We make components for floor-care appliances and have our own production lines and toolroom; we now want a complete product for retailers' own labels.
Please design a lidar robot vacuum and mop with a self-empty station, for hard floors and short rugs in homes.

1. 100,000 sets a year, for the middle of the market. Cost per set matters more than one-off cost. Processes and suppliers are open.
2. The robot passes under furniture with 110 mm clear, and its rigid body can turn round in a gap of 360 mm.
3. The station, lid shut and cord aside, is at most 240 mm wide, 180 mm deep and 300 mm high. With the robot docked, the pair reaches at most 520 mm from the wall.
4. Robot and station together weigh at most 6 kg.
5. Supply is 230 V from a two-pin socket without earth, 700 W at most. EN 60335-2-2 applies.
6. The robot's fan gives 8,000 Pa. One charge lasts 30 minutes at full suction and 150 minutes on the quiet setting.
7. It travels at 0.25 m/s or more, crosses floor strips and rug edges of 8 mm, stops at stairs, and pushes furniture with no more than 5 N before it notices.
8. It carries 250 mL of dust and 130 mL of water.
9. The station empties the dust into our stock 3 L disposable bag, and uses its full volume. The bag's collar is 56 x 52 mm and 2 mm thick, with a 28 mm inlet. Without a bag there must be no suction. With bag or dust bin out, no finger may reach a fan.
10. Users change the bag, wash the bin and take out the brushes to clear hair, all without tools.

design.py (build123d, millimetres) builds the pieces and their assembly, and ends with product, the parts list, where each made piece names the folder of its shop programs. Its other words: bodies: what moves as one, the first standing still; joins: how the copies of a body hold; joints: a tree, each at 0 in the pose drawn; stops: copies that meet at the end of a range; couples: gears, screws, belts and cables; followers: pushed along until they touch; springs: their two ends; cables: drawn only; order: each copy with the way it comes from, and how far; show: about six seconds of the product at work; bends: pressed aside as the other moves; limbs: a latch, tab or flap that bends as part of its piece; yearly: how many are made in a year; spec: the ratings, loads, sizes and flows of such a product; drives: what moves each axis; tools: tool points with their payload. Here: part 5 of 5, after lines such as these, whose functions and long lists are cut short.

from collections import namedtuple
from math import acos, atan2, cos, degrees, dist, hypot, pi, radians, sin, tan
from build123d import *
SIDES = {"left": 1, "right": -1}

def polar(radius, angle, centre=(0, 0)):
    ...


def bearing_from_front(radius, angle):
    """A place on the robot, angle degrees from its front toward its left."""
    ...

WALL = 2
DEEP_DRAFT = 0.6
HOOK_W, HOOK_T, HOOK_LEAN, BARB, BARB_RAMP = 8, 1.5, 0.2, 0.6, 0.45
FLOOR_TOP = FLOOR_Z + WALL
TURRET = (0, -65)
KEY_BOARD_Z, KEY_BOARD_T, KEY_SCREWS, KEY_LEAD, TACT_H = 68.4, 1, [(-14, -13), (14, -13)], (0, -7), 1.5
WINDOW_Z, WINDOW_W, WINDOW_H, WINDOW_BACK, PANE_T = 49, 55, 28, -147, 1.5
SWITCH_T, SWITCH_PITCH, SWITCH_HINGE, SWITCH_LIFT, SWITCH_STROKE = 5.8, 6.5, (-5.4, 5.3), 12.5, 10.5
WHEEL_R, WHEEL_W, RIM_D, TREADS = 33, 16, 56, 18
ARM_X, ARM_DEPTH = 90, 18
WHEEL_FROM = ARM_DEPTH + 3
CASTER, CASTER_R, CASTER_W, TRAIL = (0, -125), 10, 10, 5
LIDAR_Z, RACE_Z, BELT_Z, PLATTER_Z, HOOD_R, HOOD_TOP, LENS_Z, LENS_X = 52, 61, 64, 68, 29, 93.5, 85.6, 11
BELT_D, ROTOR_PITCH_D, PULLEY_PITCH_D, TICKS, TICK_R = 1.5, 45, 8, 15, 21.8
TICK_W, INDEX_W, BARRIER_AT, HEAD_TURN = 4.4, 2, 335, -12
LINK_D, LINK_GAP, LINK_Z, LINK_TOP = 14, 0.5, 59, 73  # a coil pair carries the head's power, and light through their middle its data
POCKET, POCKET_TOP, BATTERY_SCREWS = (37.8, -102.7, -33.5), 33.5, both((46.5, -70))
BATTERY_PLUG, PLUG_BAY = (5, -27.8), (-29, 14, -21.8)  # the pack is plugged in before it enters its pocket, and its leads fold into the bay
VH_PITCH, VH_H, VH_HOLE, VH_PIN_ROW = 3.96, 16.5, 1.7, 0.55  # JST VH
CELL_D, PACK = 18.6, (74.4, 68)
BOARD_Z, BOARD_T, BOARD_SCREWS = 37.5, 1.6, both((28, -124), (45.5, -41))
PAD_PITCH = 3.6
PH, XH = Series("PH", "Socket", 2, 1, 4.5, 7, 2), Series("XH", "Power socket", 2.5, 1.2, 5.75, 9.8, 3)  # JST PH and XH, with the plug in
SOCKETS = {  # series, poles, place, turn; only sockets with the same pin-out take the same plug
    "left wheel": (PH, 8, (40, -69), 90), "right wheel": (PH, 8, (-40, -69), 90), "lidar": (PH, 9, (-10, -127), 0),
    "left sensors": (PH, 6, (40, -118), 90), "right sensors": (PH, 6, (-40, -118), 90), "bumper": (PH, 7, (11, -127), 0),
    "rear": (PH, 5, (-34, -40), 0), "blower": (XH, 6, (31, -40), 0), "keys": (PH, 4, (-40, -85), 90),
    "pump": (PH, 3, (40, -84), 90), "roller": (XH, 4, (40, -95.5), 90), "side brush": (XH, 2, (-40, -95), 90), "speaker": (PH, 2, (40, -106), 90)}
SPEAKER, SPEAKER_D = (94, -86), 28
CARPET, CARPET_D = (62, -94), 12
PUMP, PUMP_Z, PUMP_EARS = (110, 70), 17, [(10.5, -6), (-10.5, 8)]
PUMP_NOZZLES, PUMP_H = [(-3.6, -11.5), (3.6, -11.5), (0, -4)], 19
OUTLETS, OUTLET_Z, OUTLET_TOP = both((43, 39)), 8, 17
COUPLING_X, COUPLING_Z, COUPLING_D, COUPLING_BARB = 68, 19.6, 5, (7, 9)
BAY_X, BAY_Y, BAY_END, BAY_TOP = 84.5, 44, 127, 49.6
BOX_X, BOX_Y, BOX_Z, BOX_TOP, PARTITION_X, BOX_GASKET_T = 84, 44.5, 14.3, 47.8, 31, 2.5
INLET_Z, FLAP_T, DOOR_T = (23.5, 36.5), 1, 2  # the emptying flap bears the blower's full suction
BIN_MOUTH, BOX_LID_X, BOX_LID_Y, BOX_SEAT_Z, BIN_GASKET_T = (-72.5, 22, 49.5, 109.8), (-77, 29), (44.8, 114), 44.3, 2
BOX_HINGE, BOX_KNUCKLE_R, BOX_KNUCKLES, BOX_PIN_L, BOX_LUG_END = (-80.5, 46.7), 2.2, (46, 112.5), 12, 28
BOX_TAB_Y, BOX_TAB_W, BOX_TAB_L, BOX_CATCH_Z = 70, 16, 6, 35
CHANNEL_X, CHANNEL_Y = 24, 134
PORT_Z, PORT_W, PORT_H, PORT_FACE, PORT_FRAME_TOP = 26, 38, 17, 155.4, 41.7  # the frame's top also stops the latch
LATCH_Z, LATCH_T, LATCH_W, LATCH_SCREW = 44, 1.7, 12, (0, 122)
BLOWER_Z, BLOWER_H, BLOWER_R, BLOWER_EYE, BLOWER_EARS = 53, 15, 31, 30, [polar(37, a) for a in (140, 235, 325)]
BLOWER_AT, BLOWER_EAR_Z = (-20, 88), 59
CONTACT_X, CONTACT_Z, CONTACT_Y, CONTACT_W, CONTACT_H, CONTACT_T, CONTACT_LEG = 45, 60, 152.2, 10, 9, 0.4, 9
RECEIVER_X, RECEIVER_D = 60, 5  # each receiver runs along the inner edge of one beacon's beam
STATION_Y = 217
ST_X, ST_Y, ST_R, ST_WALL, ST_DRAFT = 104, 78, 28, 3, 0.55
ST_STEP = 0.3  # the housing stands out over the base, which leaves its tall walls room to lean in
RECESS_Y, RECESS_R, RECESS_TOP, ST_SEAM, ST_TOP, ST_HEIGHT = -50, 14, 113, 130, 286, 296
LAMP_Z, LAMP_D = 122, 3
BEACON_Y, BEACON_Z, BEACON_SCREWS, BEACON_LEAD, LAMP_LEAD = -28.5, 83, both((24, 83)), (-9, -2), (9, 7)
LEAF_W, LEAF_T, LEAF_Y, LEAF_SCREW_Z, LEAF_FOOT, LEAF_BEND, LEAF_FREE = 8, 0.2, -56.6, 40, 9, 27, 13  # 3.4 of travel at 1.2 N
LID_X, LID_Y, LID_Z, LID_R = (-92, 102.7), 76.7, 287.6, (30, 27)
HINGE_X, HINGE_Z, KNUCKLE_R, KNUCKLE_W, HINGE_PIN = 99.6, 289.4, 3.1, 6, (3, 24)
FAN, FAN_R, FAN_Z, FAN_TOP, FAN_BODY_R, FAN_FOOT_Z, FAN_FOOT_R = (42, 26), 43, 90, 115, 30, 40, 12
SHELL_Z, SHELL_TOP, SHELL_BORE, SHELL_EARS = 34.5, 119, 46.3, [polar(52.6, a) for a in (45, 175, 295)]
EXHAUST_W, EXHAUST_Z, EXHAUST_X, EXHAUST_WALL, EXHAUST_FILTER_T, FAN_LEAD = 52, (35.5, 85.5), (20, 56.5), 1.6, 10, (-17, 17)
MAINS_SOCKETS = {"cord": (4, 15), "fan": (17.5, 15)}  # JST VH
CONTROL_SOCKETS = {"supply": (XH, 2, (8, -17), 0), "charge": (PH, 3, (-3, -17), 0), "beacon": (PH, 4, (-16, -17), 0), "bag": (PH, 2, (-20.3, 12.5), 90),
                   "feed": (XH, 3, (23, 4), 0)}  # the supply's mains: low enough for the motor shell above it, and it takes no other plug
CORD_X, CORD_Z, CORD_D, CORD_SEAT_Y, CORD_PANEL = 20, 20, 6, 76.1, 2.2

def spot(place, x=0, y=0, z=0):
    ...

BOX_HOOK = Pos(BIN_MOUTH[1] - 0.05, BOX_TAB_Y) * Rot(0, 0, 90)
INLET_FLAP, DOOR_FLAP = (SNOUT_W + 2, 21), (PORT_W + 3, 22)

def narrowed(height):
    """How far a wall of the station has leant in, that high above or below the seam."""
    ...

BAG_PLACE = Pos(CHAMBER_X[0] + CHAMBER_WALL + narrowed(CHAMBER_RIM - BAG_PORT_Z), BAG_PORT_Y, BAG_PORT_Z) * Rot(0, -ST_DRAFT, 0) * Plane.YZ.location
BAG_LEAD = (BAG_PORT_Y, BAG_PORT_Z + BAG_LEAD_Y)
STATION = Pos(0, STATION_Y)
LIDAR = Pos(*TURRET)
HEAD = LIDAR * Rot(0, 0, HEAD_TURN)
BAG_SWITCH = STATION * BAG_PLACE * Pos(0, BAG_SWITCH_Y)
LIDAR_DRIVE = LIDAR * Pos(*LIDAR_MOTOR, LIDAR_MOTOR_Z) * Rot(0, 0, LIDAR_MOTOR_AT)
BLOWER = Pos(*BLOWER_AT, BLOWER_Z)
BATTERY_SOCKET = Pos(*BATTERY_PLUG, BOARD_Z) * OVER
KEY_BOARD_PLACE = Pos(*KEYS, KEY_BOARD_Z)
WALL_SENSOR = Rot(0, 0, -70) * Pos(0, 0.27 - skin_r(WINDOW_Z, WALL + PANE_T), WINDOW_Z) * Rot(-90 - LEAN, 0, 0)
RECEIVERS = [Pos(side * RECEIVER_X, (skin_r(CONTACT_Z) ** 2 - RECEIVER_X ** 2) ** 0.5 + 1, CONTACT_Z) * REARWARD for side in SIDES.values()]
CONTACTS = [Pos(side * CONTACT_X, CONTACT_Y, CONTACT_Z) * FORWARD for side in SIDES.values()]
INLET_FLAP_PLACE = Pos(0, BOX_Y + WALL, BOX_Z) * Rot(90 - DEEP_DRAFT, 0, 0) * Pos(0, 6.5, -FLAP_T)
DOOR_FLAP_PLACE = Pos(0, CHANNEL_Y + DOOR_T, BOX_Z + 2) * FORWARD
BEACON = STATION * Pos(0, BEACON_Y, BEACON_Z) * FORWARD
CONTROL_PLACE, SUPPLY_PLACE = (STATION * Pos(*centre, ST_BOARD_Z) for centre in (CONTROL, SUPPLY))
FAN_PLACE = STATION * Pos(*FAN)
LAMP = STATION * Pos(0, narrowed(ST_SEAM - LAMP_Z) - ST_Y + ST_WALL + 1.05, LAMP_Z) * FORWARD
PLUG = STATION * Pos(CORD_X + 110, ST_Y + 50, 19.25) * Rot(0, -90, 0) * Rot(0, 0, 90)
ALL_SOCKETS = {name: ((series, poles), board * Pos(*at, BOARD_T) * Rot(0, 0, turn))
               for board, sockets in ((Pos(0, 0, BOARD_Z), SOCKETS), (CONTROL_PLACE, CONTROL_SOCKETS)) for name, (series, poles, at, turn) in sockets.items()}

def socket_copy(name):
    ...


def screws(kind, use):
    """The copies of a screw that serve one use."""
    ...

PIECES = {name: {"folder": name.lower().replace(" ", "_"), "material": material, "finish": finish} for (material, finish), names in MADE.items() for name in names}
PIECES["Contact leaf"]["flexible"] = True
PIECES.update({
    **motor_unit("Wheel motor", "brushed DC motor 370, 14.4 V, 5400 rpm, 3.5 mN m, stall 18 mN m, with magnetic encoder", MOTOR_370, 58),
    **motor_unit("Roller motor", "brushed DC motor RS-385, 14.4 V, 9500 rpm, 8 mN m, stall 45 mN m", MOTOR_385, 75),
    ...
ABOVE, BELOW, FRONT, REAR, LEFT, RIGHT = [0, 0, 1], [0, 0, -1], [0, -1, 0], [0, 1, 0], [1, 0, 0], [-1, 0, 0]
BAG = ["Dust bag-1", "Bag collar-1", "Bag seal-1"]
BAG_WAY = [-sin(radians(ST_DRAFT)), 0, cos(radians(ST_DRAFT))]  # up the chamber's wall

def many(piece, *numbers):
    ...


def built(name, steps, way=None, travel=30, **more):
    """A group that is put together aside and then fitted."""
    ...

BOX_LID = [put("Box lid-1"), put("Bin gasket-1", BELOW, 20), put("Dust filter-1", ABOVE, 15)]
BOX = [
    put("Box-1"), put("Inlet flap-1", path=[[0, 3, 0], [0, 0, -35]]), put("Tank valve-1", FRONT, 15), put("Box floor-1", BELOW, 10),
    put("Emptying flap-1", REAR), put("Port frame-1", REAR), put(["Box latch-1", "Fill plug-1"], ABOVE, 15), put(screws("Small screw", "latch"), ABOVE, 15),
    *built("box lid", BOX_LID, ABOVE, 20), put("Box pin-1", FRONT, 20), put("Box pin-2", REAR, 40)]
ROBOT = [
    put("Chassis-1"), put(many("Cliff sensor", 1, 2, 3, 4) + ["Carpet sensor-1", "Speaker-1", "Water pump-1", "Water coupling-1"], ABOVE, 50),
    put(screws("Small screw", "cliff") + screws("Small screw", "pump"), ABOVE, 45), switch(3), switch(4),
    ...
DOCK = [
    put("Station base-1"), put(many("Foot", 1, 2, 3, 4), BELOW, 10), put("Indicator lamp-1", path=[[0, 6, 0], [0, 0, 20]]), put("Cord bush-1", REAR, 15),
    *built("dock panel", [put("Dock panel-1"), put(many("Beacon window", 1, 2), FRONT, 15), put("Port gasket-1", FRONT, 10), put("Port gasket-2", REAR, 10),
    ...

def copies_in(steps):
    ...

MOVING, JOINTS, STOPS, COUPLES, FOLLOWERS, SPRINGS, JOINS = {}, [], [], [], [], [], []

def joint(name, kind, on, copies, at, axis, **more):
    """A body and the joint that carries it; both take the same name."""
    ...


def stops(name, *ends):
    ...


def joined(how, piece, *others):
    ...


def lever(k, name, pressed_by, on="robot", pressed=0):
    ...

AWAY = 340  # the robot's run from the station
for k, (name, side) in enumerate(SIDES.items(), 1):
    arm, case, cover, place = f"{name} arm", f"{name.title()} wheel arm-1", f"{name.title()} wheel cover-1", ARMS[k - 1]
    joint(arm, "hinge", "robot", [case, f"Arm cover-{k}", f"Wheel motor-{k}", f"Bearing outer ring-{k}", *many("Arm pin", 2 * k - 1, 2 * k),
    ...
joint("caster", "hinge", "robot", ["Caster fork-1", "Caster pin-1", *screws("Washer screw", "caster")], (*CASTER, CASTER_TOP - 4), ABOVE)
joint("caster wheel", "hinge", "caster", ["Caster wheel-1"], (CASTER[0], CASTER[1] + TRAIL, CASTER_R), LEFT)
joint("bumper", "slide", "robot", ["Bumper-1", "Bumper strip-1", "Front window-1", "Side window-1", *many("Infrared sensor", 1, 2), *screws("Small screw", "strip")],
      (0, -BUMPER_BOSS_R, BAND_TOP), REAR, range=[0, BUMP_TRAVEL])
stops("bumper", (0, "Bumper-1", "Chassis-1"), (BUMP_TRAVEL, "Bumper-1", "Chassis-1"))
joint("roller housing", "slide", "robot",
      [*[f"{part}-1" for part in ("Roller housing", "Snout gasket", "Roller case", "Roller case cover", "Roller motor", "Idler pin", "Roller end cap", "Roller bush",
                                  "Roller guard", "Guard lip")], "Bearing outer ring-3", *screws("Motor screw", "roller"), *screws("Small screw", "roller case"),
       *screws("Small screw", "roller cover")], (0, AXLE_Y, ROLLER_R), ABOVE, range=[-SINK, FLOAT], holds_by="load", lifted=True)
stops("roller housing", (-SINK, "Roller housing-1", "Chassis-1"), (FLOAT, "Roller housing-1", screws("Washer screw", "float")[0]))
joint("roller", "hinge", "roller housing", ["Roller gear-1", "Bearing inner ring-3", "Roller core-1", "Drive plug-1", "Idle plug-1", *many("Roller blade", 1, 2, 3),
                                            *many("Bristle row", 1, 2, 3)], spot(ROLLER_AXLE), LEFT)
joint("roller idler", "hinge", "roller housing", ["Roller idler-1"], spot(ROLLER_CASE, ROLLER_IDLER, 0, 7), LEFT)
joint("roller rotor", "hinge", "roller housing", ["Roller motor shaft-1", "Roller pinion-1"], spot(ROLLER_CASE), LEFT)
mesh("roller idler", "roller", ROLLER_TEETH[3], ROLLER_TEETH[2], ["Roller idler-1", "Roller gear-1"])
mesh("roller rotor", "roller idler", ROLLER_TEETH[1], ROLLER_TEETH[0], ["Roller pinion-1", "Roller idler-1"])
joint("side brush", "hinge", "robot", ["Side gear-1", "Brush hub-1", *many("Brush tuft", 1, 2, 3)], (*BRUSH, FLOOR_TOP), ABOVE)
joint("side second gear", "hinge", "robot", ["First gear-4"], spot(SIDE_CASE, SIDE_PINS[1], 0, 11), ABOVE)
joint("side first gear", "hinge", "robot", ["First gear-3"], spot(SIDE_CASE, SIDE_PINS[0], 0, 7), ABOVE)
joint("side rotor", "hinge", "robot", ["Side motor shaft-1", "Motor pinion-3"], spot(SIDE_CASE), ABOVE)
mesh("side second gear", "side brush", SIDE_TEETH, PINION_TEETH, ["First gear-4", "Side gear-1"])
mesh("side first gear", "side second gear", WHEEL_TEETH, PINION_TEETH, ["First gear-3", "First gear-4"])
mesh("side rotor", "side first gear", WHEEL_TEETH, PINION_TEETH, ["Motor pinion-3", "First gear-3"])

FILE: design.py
joint("lidar", "hinge", "robot", ["Lidar rotor-1", "Lidar hood-1", "Range module-1", "Lidar outer ring-1", "Pickup coil-1", *screws("Small screw", "range"),
                                  *screws("Small screw", "hood")], (*TURRET, BELT_Z), ABOVE)
joint("lidar rotor", "hinge", "robot", ["Lidar motor shaft-1", "Lidar pulley-1"], spot(LIDAR_DRIVE), ABOVE)
COUPLES.append({"follows": "lidar rotor", "drive": "lidar", "between": ["Lidar pulley-1", "Lidar rotor-1"], "belt": "Lidar belt-1"})
joint("blower", "hinge", "robot", ["Blower impeller-1"], spot(BLOWER, z=BLOWER_H), ABOVE)
BOX_OUT, BOX_CATCH_BEND = 125, 4
joint("box", "slide", "robot", [copy for copy in copies_in(BOX) if copy not in copies_in(BOX_LID)], (0, BAY_Y, FLOOR_TOP), REAR, range=[0, BOX_OUT], comes_out=True,
      after={"dock.slide": AWAY, "latch": 5}, holds_by=["Box latch-1", "Upper shell-1"])
# The bin's lid swings right back, until it lies on the box's edge
BOX_EDGE = (BOX_X + BOX_HINGE[0] - (BOX_SEAT_Z - BOX_Z) * tan(radians(DEEP_DRAFT)), BOX_HINGE[1] - BOX_SEAT_Z)
BOX_LID_OPEN = round(90 + degrees(atan2(BOX_EDGE[1], BOX_EDGE[0]) + acos((BOX_TOP - BOX_HINGE[1]) / hypot(*BOX_EDGE))))
joint("box lid", "hinge", "box", copies_in(BOX_LID), (BOX_HINGE[0], sum(BOX_KNUCKLES) / 2, BOX_HINGE[1]), FRONT, range=[0, BOX_LID_OPEN],
      after={"dock.slide": AWAY, "latch": 5, "box": BOX_OUT, "box catch": BOX_CATCH_BEND}, holds_by=["Box lid-1", "Box-1"])
stops("box lid", (0, "Box lid-1", "Box-1"), (BOX_LID_OPEN, "Box lid-1", "Box-1"))
joint("station fan", "hinge", "station", ["Fan impeller-1"], spot(FAN_PLACE, z=FAN_Z), ABOVE)
HINGE_OVERHANG, HINGE_RISE = ST_X + ST_STEP - narrowed(ST_TOP - ST_SEAM - 0.4) - HINGE_X, HINGE_Z - ST_TOP
LID_OPEN = round(degrees(atan2(HINGE_RISE, HINGE_OVERHANG) + acos((LID_X[1] - HINGE_X) / hypot(HINGE_OVERHANG, HINGE_RISE))))
# Two pairs of magnets keep the lid shut; open, it leans past centre on its stop
joint("lid", "hinge", "station", ["Station lid-1", "Lid liner-1", "Lid gasket-1", *many("Magnet", 3, 4)], (HINGE_X, STATION_Y, HINGE_Z), REAR, range=[0, LID_OPEN], holds_by="hand")
stops("lid", (0, "Station lid-1", "Station housing-1"), (LID_OPEN, "Station lid-1", "Station housing-1"))
joint("bag", "slide", "station", BAG, spot(STATION * BAG_PLACE), BAG_WAY, range=[0, 165], comes_out=True, after={"lid": LID_OPEN}, holds_by="hand")
lever(5, "bag switch", "Bag collar-1", "station", SWITCH_STROKE)
# Nothing joins the robot to the station: it drives off on its own wheels and turns there
ON_FLOOR = {"name": "dock", "type": "turn-slide", "on": "station", "moves": "robot", "at": [0, 0, PORT_Z], "axis": FRONT, "about": ABOVE,
            "range": {"slide": [0, AWAY], "turn": [-180, 180]}, "after": {"dock.slide": AWAY}, "comes_out": True}
ROBOT_BODY = [copy for copy in copies_in(ROBOT) if not any(copy in copies for copies in MOVING.values())]

joined("snap", "Top panel-1", "Upper shell-1")
joined("snap", "Roller guard-1", "Roller housing-1")
joined("snap", "Mop plate-1", "Chassis-1")
joined("snap", "Cord bush-1", "Station base-1")
joined("snap", "Tank valve-1", "Box-1")
joined("snap", "Caster pin-1", "Caster fork-1")
joined("snap", "Brush hub-1", "Side gear-1")
joined("weld", "Bumper-1", "Front window-1", "Side window-1")
joined("weld", "Box-1", "Box floor-1", "Port frame-1")
joined("weld", "Duct front-1", "Duct back-1")
joined("weld", "Lid liner-1", "Station lid-1")
joined("weld", "Bag holder-1", "Bag chamber-1")
joined("glue", "Cap disc-1", "Turret cap-1")
joined("glue", "Bright ring-1", "Turret island-1")
joined("glue", "Infrared sensor-1", "Front window-1")
joined("glue", "Infrared sensor-2", "Side window-1")
joined("glue", "Chassis-1", "Speaker-1", "Carpet sensor-1", "Battery pad-1")
joined("glue", "Blower deck-1", "Box gasket-1", "Blower gasket-1")
joined("glue", "Box-1", "Inlet flap-1", "Emptying flap-1")
joined("glue", "Bin gasket-1", "Box lid-1")
joined("glue", "Snout gasket-1", "Roller housing-1")
joined("glue", "Guard lip-1", "Roller guard-1")
joined("glue", "Mop plate-1", *many("Hook tape", 1, 2, 3))
joined("sew", "Mop cloth-1", *many("Hook tape", 1, 2, 3))  # its loops cling to the hooks and peel off for washing
joined("glue", "Lid gasket-1", "Lid liner-1")
joined("glue", "Rim gasket-1", "Bag chamber-1")
joined("glue", "Station housing-1", *many("Magnet", 1, 2))
joined("glue", "Station lid-1", *many("Magnet", 3, 4))
joined("glue", "Duct gasket-1", "Duct front-1")
joined("glue", "Dock panel-1", *many("Beacon window", 1, 2), *many("Port gasket", 1, 2))
joined("glue", "Station base-1", "Indicator lamp-1", *many("Foot", 1, 2, 3, 4))
joined("glue", "Upper shell-1", *many("Docking receiver", 1, 2), *many("Charging contact", 1, 2))
joined("glue", "Brush hub-1", *many("Brush tuft", 1, 2, 3))
joined("glue", "Lidar base-1", "Power coil-1", "Light barrier-1", "Lidar inner ring-1")
joined("glue", "Lidar rotor-1", "Pickup coil-1")
joined("press", "Station housing-1", *many("Hinge pin", 1, 2))
joined("press", "Bag chamber-1", "Motor filter-1")
joined("rests", "Filter cage-1", "Bag chamber-1")
joined("press", "Motor shell-1", "Exhaust filter-1")
joined("press", "Microswitch-5", "Bag holder-1")
joined("press", "Roller case-1", "Bearing outer ring-3")
joined("press", "Roller gear-1", "Bearing inner ring-3")
joined("press", "Roller pinion-1", "Roller motor shaft-1")
joined("press", "Roller core-1", "Drive plug-1", "Idle plug-1")
joined("press", "Roller end cap-1", "Roller bush-1")
joined("press", "Side case cover-1", "Side bush-1")
joined("press", "Motor pinion-3", "Side motor shaft-1")
joined("press", "Lidar rotor-1", "Lidar outer ring-1")
joined("press", "Lidar pulley-1", "Lidar motor shaft-1")
joined("press", "Box-1", "Fill plug-1", *many("Box pin", 1, 2))
joined("press", "Box lid-1", "Dust filter-1")
joined("solder", "Main board-1", "Battery socket-1", *[socket_copy(name) for name in SOCKETS])
joined("solder", "Control board-1", *many("Mains socket", 1, 2), *[socket_copy(name) for name in CONTROL_SOCKETS])
joined("solder", "Key board-1", *many("Key switch", 1, 2))


def drive(name, motor, rated, peak, rpm):
    return {"joint": name, "by": motor, "rated": rated, "peak": peak, "speed": 6 * rpm, "brake": False}


def cleaning(run, turn, seconds):
    rolled, spun = degrees(run / WHEEL_R), turn * (ARM_X + WHEEL_FROM + WHEEL_W / 2) / WHEEL_R
    return {"dock.slide": run, "dock.turn": turn, "left wheel": round(rolled - spun), "right wheel": round(rolled + spun), "caster wheel": round(degrees(run / CASTER_R)),
            "roller": round(720 * seconds), "side brush": round(540 * seconds), "lidar": round(360 + 720 * seconds), "blower": round(1440 * seconds)}


def flap(piece, place, size, thickness, root):
    width, height = size
    return {"name": piece.lower(), "of": f"{piece}-1", "box": [[-width, -1, -1], [width, height - root, thickness + 1]],
            "at": spot(place, 0, height - root, thickness / 2), "axis": LEFT, "range": [0, 50]}


# Cables
def lead(d, finish, body, *points, last=None, carried=1):
    """A cable through points on one body; where it ends on another, last names that, and carried how many points it has there."""
    bodies = [*[body] * (len(points) - carried), *[last or body] * carried]
    ways = [(Vector(points[min(k + 1, len(points) - 1)]) - Vector(points[max(k - 1, 0)])).normalized() for k in range(len(points))]
    return {"d": d, "finish": finish, "through": [[on, list(point), [round(v, 3) for v in way]] for on, point, way in zip(bodies, points, ways)]}


def plugged(name, along=0):
    """Where a lead leaves a socket's plug."""
    (series, _), place = ALL_SOCKETS[name]
    return spot(place, along, 0, series.height)


def mains(name):
    return spot(CONTROL_PLACE, *MAINS_SOCKETS[name], BOARD_T + VH_H)


def on_side(side, *points):
    return [(side * x, y, z) for x, y, z in points]


def in_station(*points):
    return [spot(STATION, *point) for point in points]


RED, DARK, YELLOW, BROWN, BLUE, TUBE = "red rubber", "black rubber", "yellow rubber", "brown rubber", "blue rubber", "clear"


def pair(d, across, body, *points, finishes=(RED, DARK), **ends):
    """Leads that lie side by side, one for each finish."""
    shifts = [d * ((len(finishes) - 1) / 2 - k) for k in range(len(finishes))]
    return [lead(d, finish, body, *[tuple(round(v + shift * a, 2) for v, a in zip(point, across)) for point in points], **ends)
            for finish, shift in zip(finishes, shifts)]


def sensor_leads(across, body, *points, **ends):
    """Supply, signal and ground."""
    return pair(0.9, across, body, *points, finishes=(RED, YELLOW, DARK), **ends)


def ribbon(name, across, body, points, board, pads, finishes):
    """Four leads from a socket to a row of solder pads."""
    return [lead(1, finish, body, plugged(name, k * PH.pitch), *[tuple(round(v + 1.3 * k * a, 2) for v, a in zip(point, across)) for point in points],
                 spot(board, pads[0] + k * PAD_PITCH, pads[1])) for finish, k in zip(finishes, (-1.5, -0.5, 0.5, 1.5))]


def mains_pair(d, across, *points):
    return pair(d, across, "station", *points, finishes=(BROWN, BLUE))


CABLES = []
for name, side in SIDES.items():
    wheel, sensors = f"{name} wheel", f"{name} sensors"
    CABLES += [
        *pair(1.6, REAR, "robot", plugged(wheel, -3), *on_side(side, (40.5, -71.5, 52), (47, -65, 57.5), (54, -59, 51), (55.5, -57.5, 37)), last=f"{name} arm"),
        *pair(1, LEFT, "robot", plugged(wheel, 6), *on_side(side, (42, -61, 53), (52, -55, 58), (66, -45, 61), (80, -37, 68), (89.5, -28, 68.6), (92.5, -24, 64.7), (93.2, -28, 60.9)),
              finishes=(YELLOW, DARK)),
        *sensor_leads(REAR, "robot", plugged(sensors, -3), *on_side(side, (40.6, -121.2, 51), (45.5, -122, 54.5), (50.3, -123, 49), (50, -123.4, 22))),
        *pair(1, LEFT, "robot", plugged(sensors), *on_side(side, (42, -116, 52), (52, -111, 54), (68, -107, 47), (74.5, -107, 34), (79.5, -113.6, 27.4)), finishes=(YELLOW, DARK)),
        *sensor_leads(REAR, "robot", plugged(sensors, 3), *on_side(side, (42.5, -113, 54), (60, -107, 58), (95, -92, 53), (118, -71, 44), (126, -56, 33), (126.2, -53, 22)))]
TO_ROLLER = [(43, -93, 55), (50, -75, 64), (48, -50, 67), (38, -38.5, 66)]
TO_BLOWER = [(30, -38, 54), (22, -20, 60), (12, 10, 61), (4, 40, 64), (-4, 55, 69.5), (-9, 66, 69.6), (-13.2, 75.7, 69.4)]
PACK_END = (sum(POCKET[1:]) + PACK[1]) / 2
CONTACT_TAG = (0, CONTACT_T - CONTACT_H / 2, CONTACT_LEG)
TO_LIDAR_MOTOR = [(-8, -72, 45.5), (-7, -56, 45.5)]


def lidar_loop(wider):
    """The service loop of the lidar's leads."""
    return [(-20, -123 - wider, 62), (-42, -116 - wider, 67), (-56 - wider, -103, 67), (-49 - wider, -89 + wider, 66), (-36, -87 + wider, 58), (-24, -84 + wider, 48.5)]

def battery_lead(k, finish):
    """Pole k of the plug; the lead folds once in the bay."""
    x, y = BATTERY_PLUG[0] + k * VH_PITCH, BATTERY_PLUG[1] + 2.2 * k
    return lead(2, finish, "robot", spot(BATTERY_SOCKET, k * VH_PITCH, 0, VH_H), (x - 2, y - k, 16.5), (x - 8, y, 13.6), (-18, y, 14), (-25.5, y, 22), (-18, y, 30),
                (-10 + 3 * k, y - 1.5, 28.5), (-6 + 4 * k, PACK_END, 24))


CABLES += [
    *[battery_lead(k, finish) for k, finish in ((-1, DARK), (0, YELLOW), (1, RED))],
    # The blower and the roller motor take two poles and two leads each way
    *[lead(1.3, finish, "robot", plugged("blower", XH.pitch * k), *[(x + 1.3 * k, y, z) for x, y, z in TO_BLOWER])
      for k, finish in zip((-2.5, -1.5, -0.5, 0.5, 1.5, 2.5), (RED, RED, DARK, DARK, YELLOW, BLUE))],
    *[lead(1.3, RED, "robot", plugged("roller", XH.pitch * (k / 2 - 1)), *[(x + 0.65 * k, y, z) for x, y, z in TO_ROLLER], (32.8, -30, 63 + 0.65 * k), (32.6, -22.5, 60.2),
           last="roller housing") for k in (-1, 1)],
    *[lead(1.3, DARK, "robot", plugged("roller", XH.pitch * (k / 2 + 1)), *[(x - 2.6 + 0.65 * k, y, z) for x, y, z in TO_ROLLER], (30 + 0.65 * k, -28, 61), (29.5 + 0.65 * k, -17, 52),
           (32.4, -10.6, 43.8), last="roller housing") for k in (-1, 1)],
    lead(1.2, RED, "robot", plugged("side brush", -XH.pitch / 2), (-41, -96.4, 53), (-46.5, -97.5, 56), (-52, -98.6, 51), (-52.7, -98.9, 45.8)),
    lead(1.2, DARK, "robot", plugged("side brush", XH.pitch / 2), (-42, -93.7, 54), (-54, -93.5, 57), (-66.5, -93.2, 52), (-68.6, -93.1, 45.8)),
    *pair(1.2, LEFT, "robot", plugged("pump", -1), (43, -84, 55), (70, -80, 62), (110, -72, 62), (133.5, -44, 52), (134, -15, 50), (133.5, 20, 50), (133, 48, 46), (124, 70, 42),
          (113, 82, 38), (110, 84, 30)),
    *pair(1.2, REAR, "robot", plugged("speaker"), (43, -105, 53), (62, -98, 55), (86, -89, 42), (*SPEAKER, FLOOR_TOP + 5)),
    *sensor_leads(REAR, "robot", plugged("left sensors", 5), (42.5, -111, 52), (52, -103, 52), (61, -95, 40), (*CARPET, 22)),
    *ribbon("keys", ABOVE, "robot", [(-42, -84, 54), (-49, -74, 62), (-52, -50, 66), (-54, -20, 67), (-64, -6, 66), (-75, -20, 64), (-77, -44, 62), (-81.5, -59, 61.5)],
            KEY_BOARD_PLACE, KEY_LEAD, (RED, YELLOW, YELLOW, DARK)),
    *sensor_leads(REAR, "robot", plugged("bumper", 2), (14, -125, 54), (20, -114, 60), (34, -108, 64), (46, -116, 66), (40, -128, 66), (22, -135, 66), (7, -139, 65), (1, -143, 61),
                  (0, -144, WINDOW_Z + 6), last="bumper"),
    # The wall sensor's leads are taped inside the bumper, and enter by the nose's window
    *sensor_leads(ABOVE, "robot", plugged("bumper", -4), (7.5, -125, 55), (12, -114, 62), (24, -107, 68), (36, -114, 69), (28, -126, 69), (8, -133, 68), (-10, -139, 66), (-19, -146, 65.8),
                  *[(*bearing_from_front(151.3, -angle), 65.8) for angle in (11, 14, 18, 22, 29, 36, 44, 52, 60)], (*bearing_from_front(151.2, -66), 63),
                  spot(WALL_SENSOR, 0, -6, 2.5), last="bumper", carried=11),
    *sensor_leads(ABOVE, "robot", plugged("lidar", -1), (-12, -126, 54), *lidar_loop(0), (-8, -73, 48.5), (-1, -66, 53), (*TURRET, LINK_Z)),
    lead(1, RED, "robot", plugged("lidar", -8), (-18, -127, 54), *lidar_loop(3.2), *TO_LIDAR_MOTOR, (-11, -43, 42.5), (-14, -35, 42)),
    lead(1, DARK, "robot", plugged("lidar", -6), (-16, -126.5, 54), *lidar_loop(2), *[(x + 1.1, y, z) for x, y, z in TO_LIDAR_MOTOR], (-7, -42, 42), (-14, -27, 41.5), (-21, -19.7, 42)),
    *sensor_leads(ABOVE, "robot", plugged("lidar", 4), (-8, -125.5, 54), *lidar_loop(-2), (-2, -84, 46.5), (15, -78, 46), spot(LIDAR, *polar(TICK_R, BARRIER_AT), LIDAR_Z - 1)),
    *sensor_leads(LEFT, "lidar", *[spot(HEAD, *point) for point in ((0, 0, LINK_TOP), (0, 2.2, 76), (0, 4.8, 79))]),
    *sensor_leads(ABOVE, "robot", plugged("rear", 2), (-35, -37.5, 56), (-46, -15, 61), (-52, 15, 61), (-74, 40, 63), (-99, 58, 63), (-101, 76, 63), (-82, 92, 62), (-64, 106, CONTACT_Z),
                  (-RECEIVER_X, 122, CONTACT_Z), spot(RECEIVERS[1], z=-9.5)),
    *sensor_leads(LEFT, "robot", plugged("rear", 4), (-31.8, -37.5, 54), (-42.5, -16, 60), (-33, 16, 59), (10, 27, 58), (54, 52, 60), (64, 90, 60), (RECEIVER_X, 120, CONTACT_Z),
          spot(RECEIVERS[0], z=-9.5)),
    lead(1.4, DARK, "robot", plugged("rear", -2), (-38, -34.5, 53.5), (-44, -15, 57), (-50, 15, 57), (-72, 41, 59), (-94, 59, 59), (-96, 75, 58), (-79, 92, 57), (-57, 114, 56), (-47, 134, 56),
         spot(CONTACTS[1], *CONTACT_TAG)),
    lead(1.4, RED, "robot", plugged("rear", -4), (-40, -34, 51), (-41, -17, 54), (-32, 14, 55), (10, 30, 56), (50, 56, 56), (56, 92, 57), (47, 132, 56), spot(CONTACTS[0], *CONTACT_TAG)),
    lead(3, TUBE, "robot", (COUPLING_X, BAY_Y - COUPLING_BARB[0], COUPLING_Z + COUPLING_BARB[1]), (70.5, 37, 40), (80, 37, 45.5), (92, 37.5, 47), (102, 45, 48.5), (106, 55, 45),
         spot(Pos(*PUMP, PUMP_Z), *PUMP_NOZZLES[0], PUMP_H)),
    lead(3, TUBE, "robot", spot(Pos(*PUMP, PUMP_Z), *PUMP_NOZZLES[1], PUMP_H), (112.5, 57, 46), (104, 47, 54), (88, 37.5, 54), (62, 36, 48), (46, 38.5, 33), (*OUTLETS[0], OUTLET_TOP)),
    lead(3, TUBE, "robot", spot(Pos(*PUMP, PUMP_Z), *PUMP_NOZZLES[2], PUMP_H), (109, 63.5, 49), (101, 49, 58.5), (84, 37, 59), (40, 35, 51.5), (-15, 35, 50), (-38.5, 38, 38), (*OUTLETS[1], OUTLET_TOP)),
    lead(CORD_D, DARK, "station", spot(PLUG, z=62), *in_station((46, 126, 15), (25, 111, 16), (CORD_X, 88, CORD_Z), (CORD_X, 78, CORD_Z), (CORD_X, 66, CORD_Z))),
    *mains_pair(2, LEFT, *in_station((CORD_X, 66, CORD_Z), (15.5, 58, 27), (5, 52, 41), (-5.5, 45.5, 41)), mains("cord")),
    *mains_pair(1.8, REAR, mains("fan"), *in_station((1, 43, 41), (-14, 43.5, 54), (-36, 43, 68), (-46, 39, 92), (-39, 35, 110), (-25, 33, 106), (-12, 33, 76), (1, 36.5, 44), (10.5, 42, 33),
                                                     (19, 42, 27.5), (24.4, 43, 31), *[spot(Pos(*FAN), *FAN_LEAD, z) for z in (SHELL_Z, 40, 47)])),
    *pair(1, REAR, "station", plugged("bag"), *in_station((-35, 40, 34), (-42, 34, 52), (-48, 30, 78), (-44, 20, 98), (-36, 6, 86), (-40, -4, 68), (-54, -12, 72), (-70, -20, 96),
                                                          (-76.5, -22, 122), (-76.8, -22, 150), (-76.8, -22, 180), (-77.2, BAG_LEAD[0], BAG_LEAD[1] - 5), (-75, *BAG_LEAD), (-72, *BAG_LEAD)),
          spot(BAG_SWITCH, 0, -5, SWITCH_T / 2), finishes=(YELLOW, DARK)),
    *mains_pair(1.6, REAR, plugged("feed"), *in_station((12.5, 32, 30), (19, 32.3, 32), (26, 32.6, 29), (28.5, 32.5, 23))),
    *pair(1.4, REAR, "station", *in_station((28.5, 20.5, 23), (26, 19, 29), (14, 13, 31), (-2.5, 11.3, 29)), plugged("supply")),
    lead(1.4, RED, "station", plugged("charge"), *in_station((-15, 8, 36), (0, -8, 48), (28, -28, 46), (43, -38, 37), (CONTACT_X, -47, 34), (CONTACT_X, LEAF_Y, 34))),
    lead(1.4, DARK, "station", plugged("charge", -PH.pitch), *in_station((-19, 9, 36), (-26, -8, 50), (-40, -30, 50), (-44.5, -40.5, 43), (-CONTACT_X, -46, 35), (-CONTACT_X, -52, 33.8),
                                                                  (-CONTACT_X, LEAF_Y, 34))),
    *ribbon("beacon", LEFT, "station", in_station((-30, 9, 40), (-27, -4, 66), (-14, -17, 79)), BEACON, BEACON_LEAD, (YELLOW, RED, DARK, YELLOW)),
    *pair(1, [3, 0, 0], "station", spot(BEACON, *LAMP_LEAD), *in_station((8.5, -24.5, 97), (4, -33, 114), (1, -52, LAMP_Z)), spot(LAMP, z=-4))]

product = {
    "name": "Lidar robot vacuum and mop with self-empty station",
    "yearly": 100000,
    "pieces": PIECES,
    "bodies": {"station": ["Station base-1"], "robot": ROBOT_BODY, **MOVING},
    "joins": JOINS,
    "joints": [ON_FLOOR, *JOINTS],
    "stops": STOPS,
    "couples": COUPLES,
    "followers": FOLLOWERS,
    "springs": SPRINGS,
    "bends": [[f"Contact leaf-{k}", f"Charging contact-{k}"] for k in (1, 2)],
    "limbs": [{"name": "latch", "of": "Box latch-1", "box": [[-LATCH_W, CHANNEL_Y, LATCH_Z - 1], [LATCH_W, 165, BAY_TOP + 2]], "at": [0, CHANNEL_Y, LATCH_Z + LATCH_T / 2],
               "axis": RIGHT, "range": [0, 5]},
              {"name": "box catch", "of": "Box lid-1", "box": [spot(BOX_HOOK, -HOOK_W, HOOK_T + 0.5, BOX_CATCH_Z - 4), spot(BOX_HOOK, HOOK_W, -1, BOX_TOP - WALL - 0.3)],
               "at": spot(BOX_HOOK, 0, HOOK_LEAN + HOOK_T / 2, BOX_TOP - WALL - 0.3), "axis": REAR, "range": [0, BOX_CATCH_BEND]},
              flap("Inlet flap", INLET_FLAP_PLACE, INLET_FLAP, FLAP_T, 4.5), flap("Emptying flap", DOOR_FLAP_PLACE, DOOR_FLAP, DOOR_T, 3.5)],
    "drives": [*[drive(f"{name} wheel", [f"Wheel motor-{k}", f"Wheel motor shaft-{k}"], 0.16, 0.6, 84) for k, name in enumerate(SIDES, 1)],
               drive("roller", ["Roller motor-1", "Roller motor shaft-1"], 0.05, 0.25, 1260),
               drive("side brush", ["Side motor-1", "Side motor shaft-1"], 0.024, 0.1, 150),
               drive("lidar", ["Lidar motor-1", "Lidar motor shaft-1"], 0.003, 0.012, 330),
               drive("blower", ["Blower-1", "Blower impeller-1"], 0.008, 0.012, 40000),
               drive("station fan", ["Fan motor-1", "Fan impeller-1"], 0.11, 0.2, 35000)],
    "tools": [{"on": "Box-1", "at": [0, BLOWER_AT[1], PORT_Z], "payload_kg": 0.21}],  # a full tank and a full bin
    # Rails of the robot: battery 14.4 V, 5 A (9 A at stall) through a 10 A plug, a fuse and the main switch; 5 V, 1.5 A from a step-down converter; 3.3 V, 0.5 A from a regulator.
    # The power key or the station turns the main switch on, and the controller holds it or lets it go. Docked, the logic runs from the station's 19 V.
    # Charging: a stand-alone charger, 0.6 A up to 16.8 V, which watches the pack's thermistor and also wakes a flat pack.
    # Wheel motors: one H-bridge each on 14.4 V, 0.8 A at stall; each harness also carries the encoder and the wheel's drop switch.
    # Roller motor (1 A, 3.5 A at stall, two poles each way) and side motor (0.3 A): low-side switches on 14.4 V, each with a shunt by which the controller stops it in a jam.
    # Pump and lidar motor: low-side switches on 5 V.
    # Blower: 14.4 V, 3 A on two poles each way, with its own driver, speed input and speed output. Speaker: bridge amplifier on 5 V.
    # Range module: switched 5 V through the coil pair, and a serial line by light. Light barrier, cliff, carpet, front and wall sensors and docking receivers: 3.3 V, an input each.
    # Bumper switches, drop switches and keys: an input each. There are no brakes; a key or a dropped wheel stops all drives.
    # Rails of the station: mains 230 V, 3 A behind a fuse, which a relay passes to the suction motor; the bag's switch lies in series with the relay's coil.
    # 19 V, 1 A from the supply, which a transistor passes to the contact leaves; 5 V, 0.1 A for the controller, the beacons and the lamp.
    "cables": CABLES,
    "order": [*DOCK, *built("robot", ROBOT, FRONT, 60)],
    "show": [{"move": {"station fan": 2160, "emptying flap": 45, "lidar": 360}, "seconds": 1},
             {"move": {"emptying flap": 0, "inlet flap": 45, **cleaning(0, 0, 0.3)}, "seconds": 0.3},
             {"move": cleaning(AWAY, 0, 2.3), "seconds": 2, "steady": True},
             {"move": {**cleaning(AWAY, 150, 3.8), "caster": 90, "lid": LID_OPEN}, "seconds": 1.5, "steady": True},
             {"move": {**cleaning(AWAY, 60, 5), "caster": -90, "bag": 140}, "seconds": 1.2, "steady": True}],
    "spec": {"volts": 230, "watts": 700,
             "flows": [{"of": "air", "in": [0, 28, 29], "out": [0, 90, 25], "open": {"inlet flap": 45}, "bore": 8},
                       {"of": "air", "in": [0, 120, 25], "out": [0, STATION_Y, 200], "open": {"emptying flap": 45}, "bore": 8}],
             "grams": 5500}}
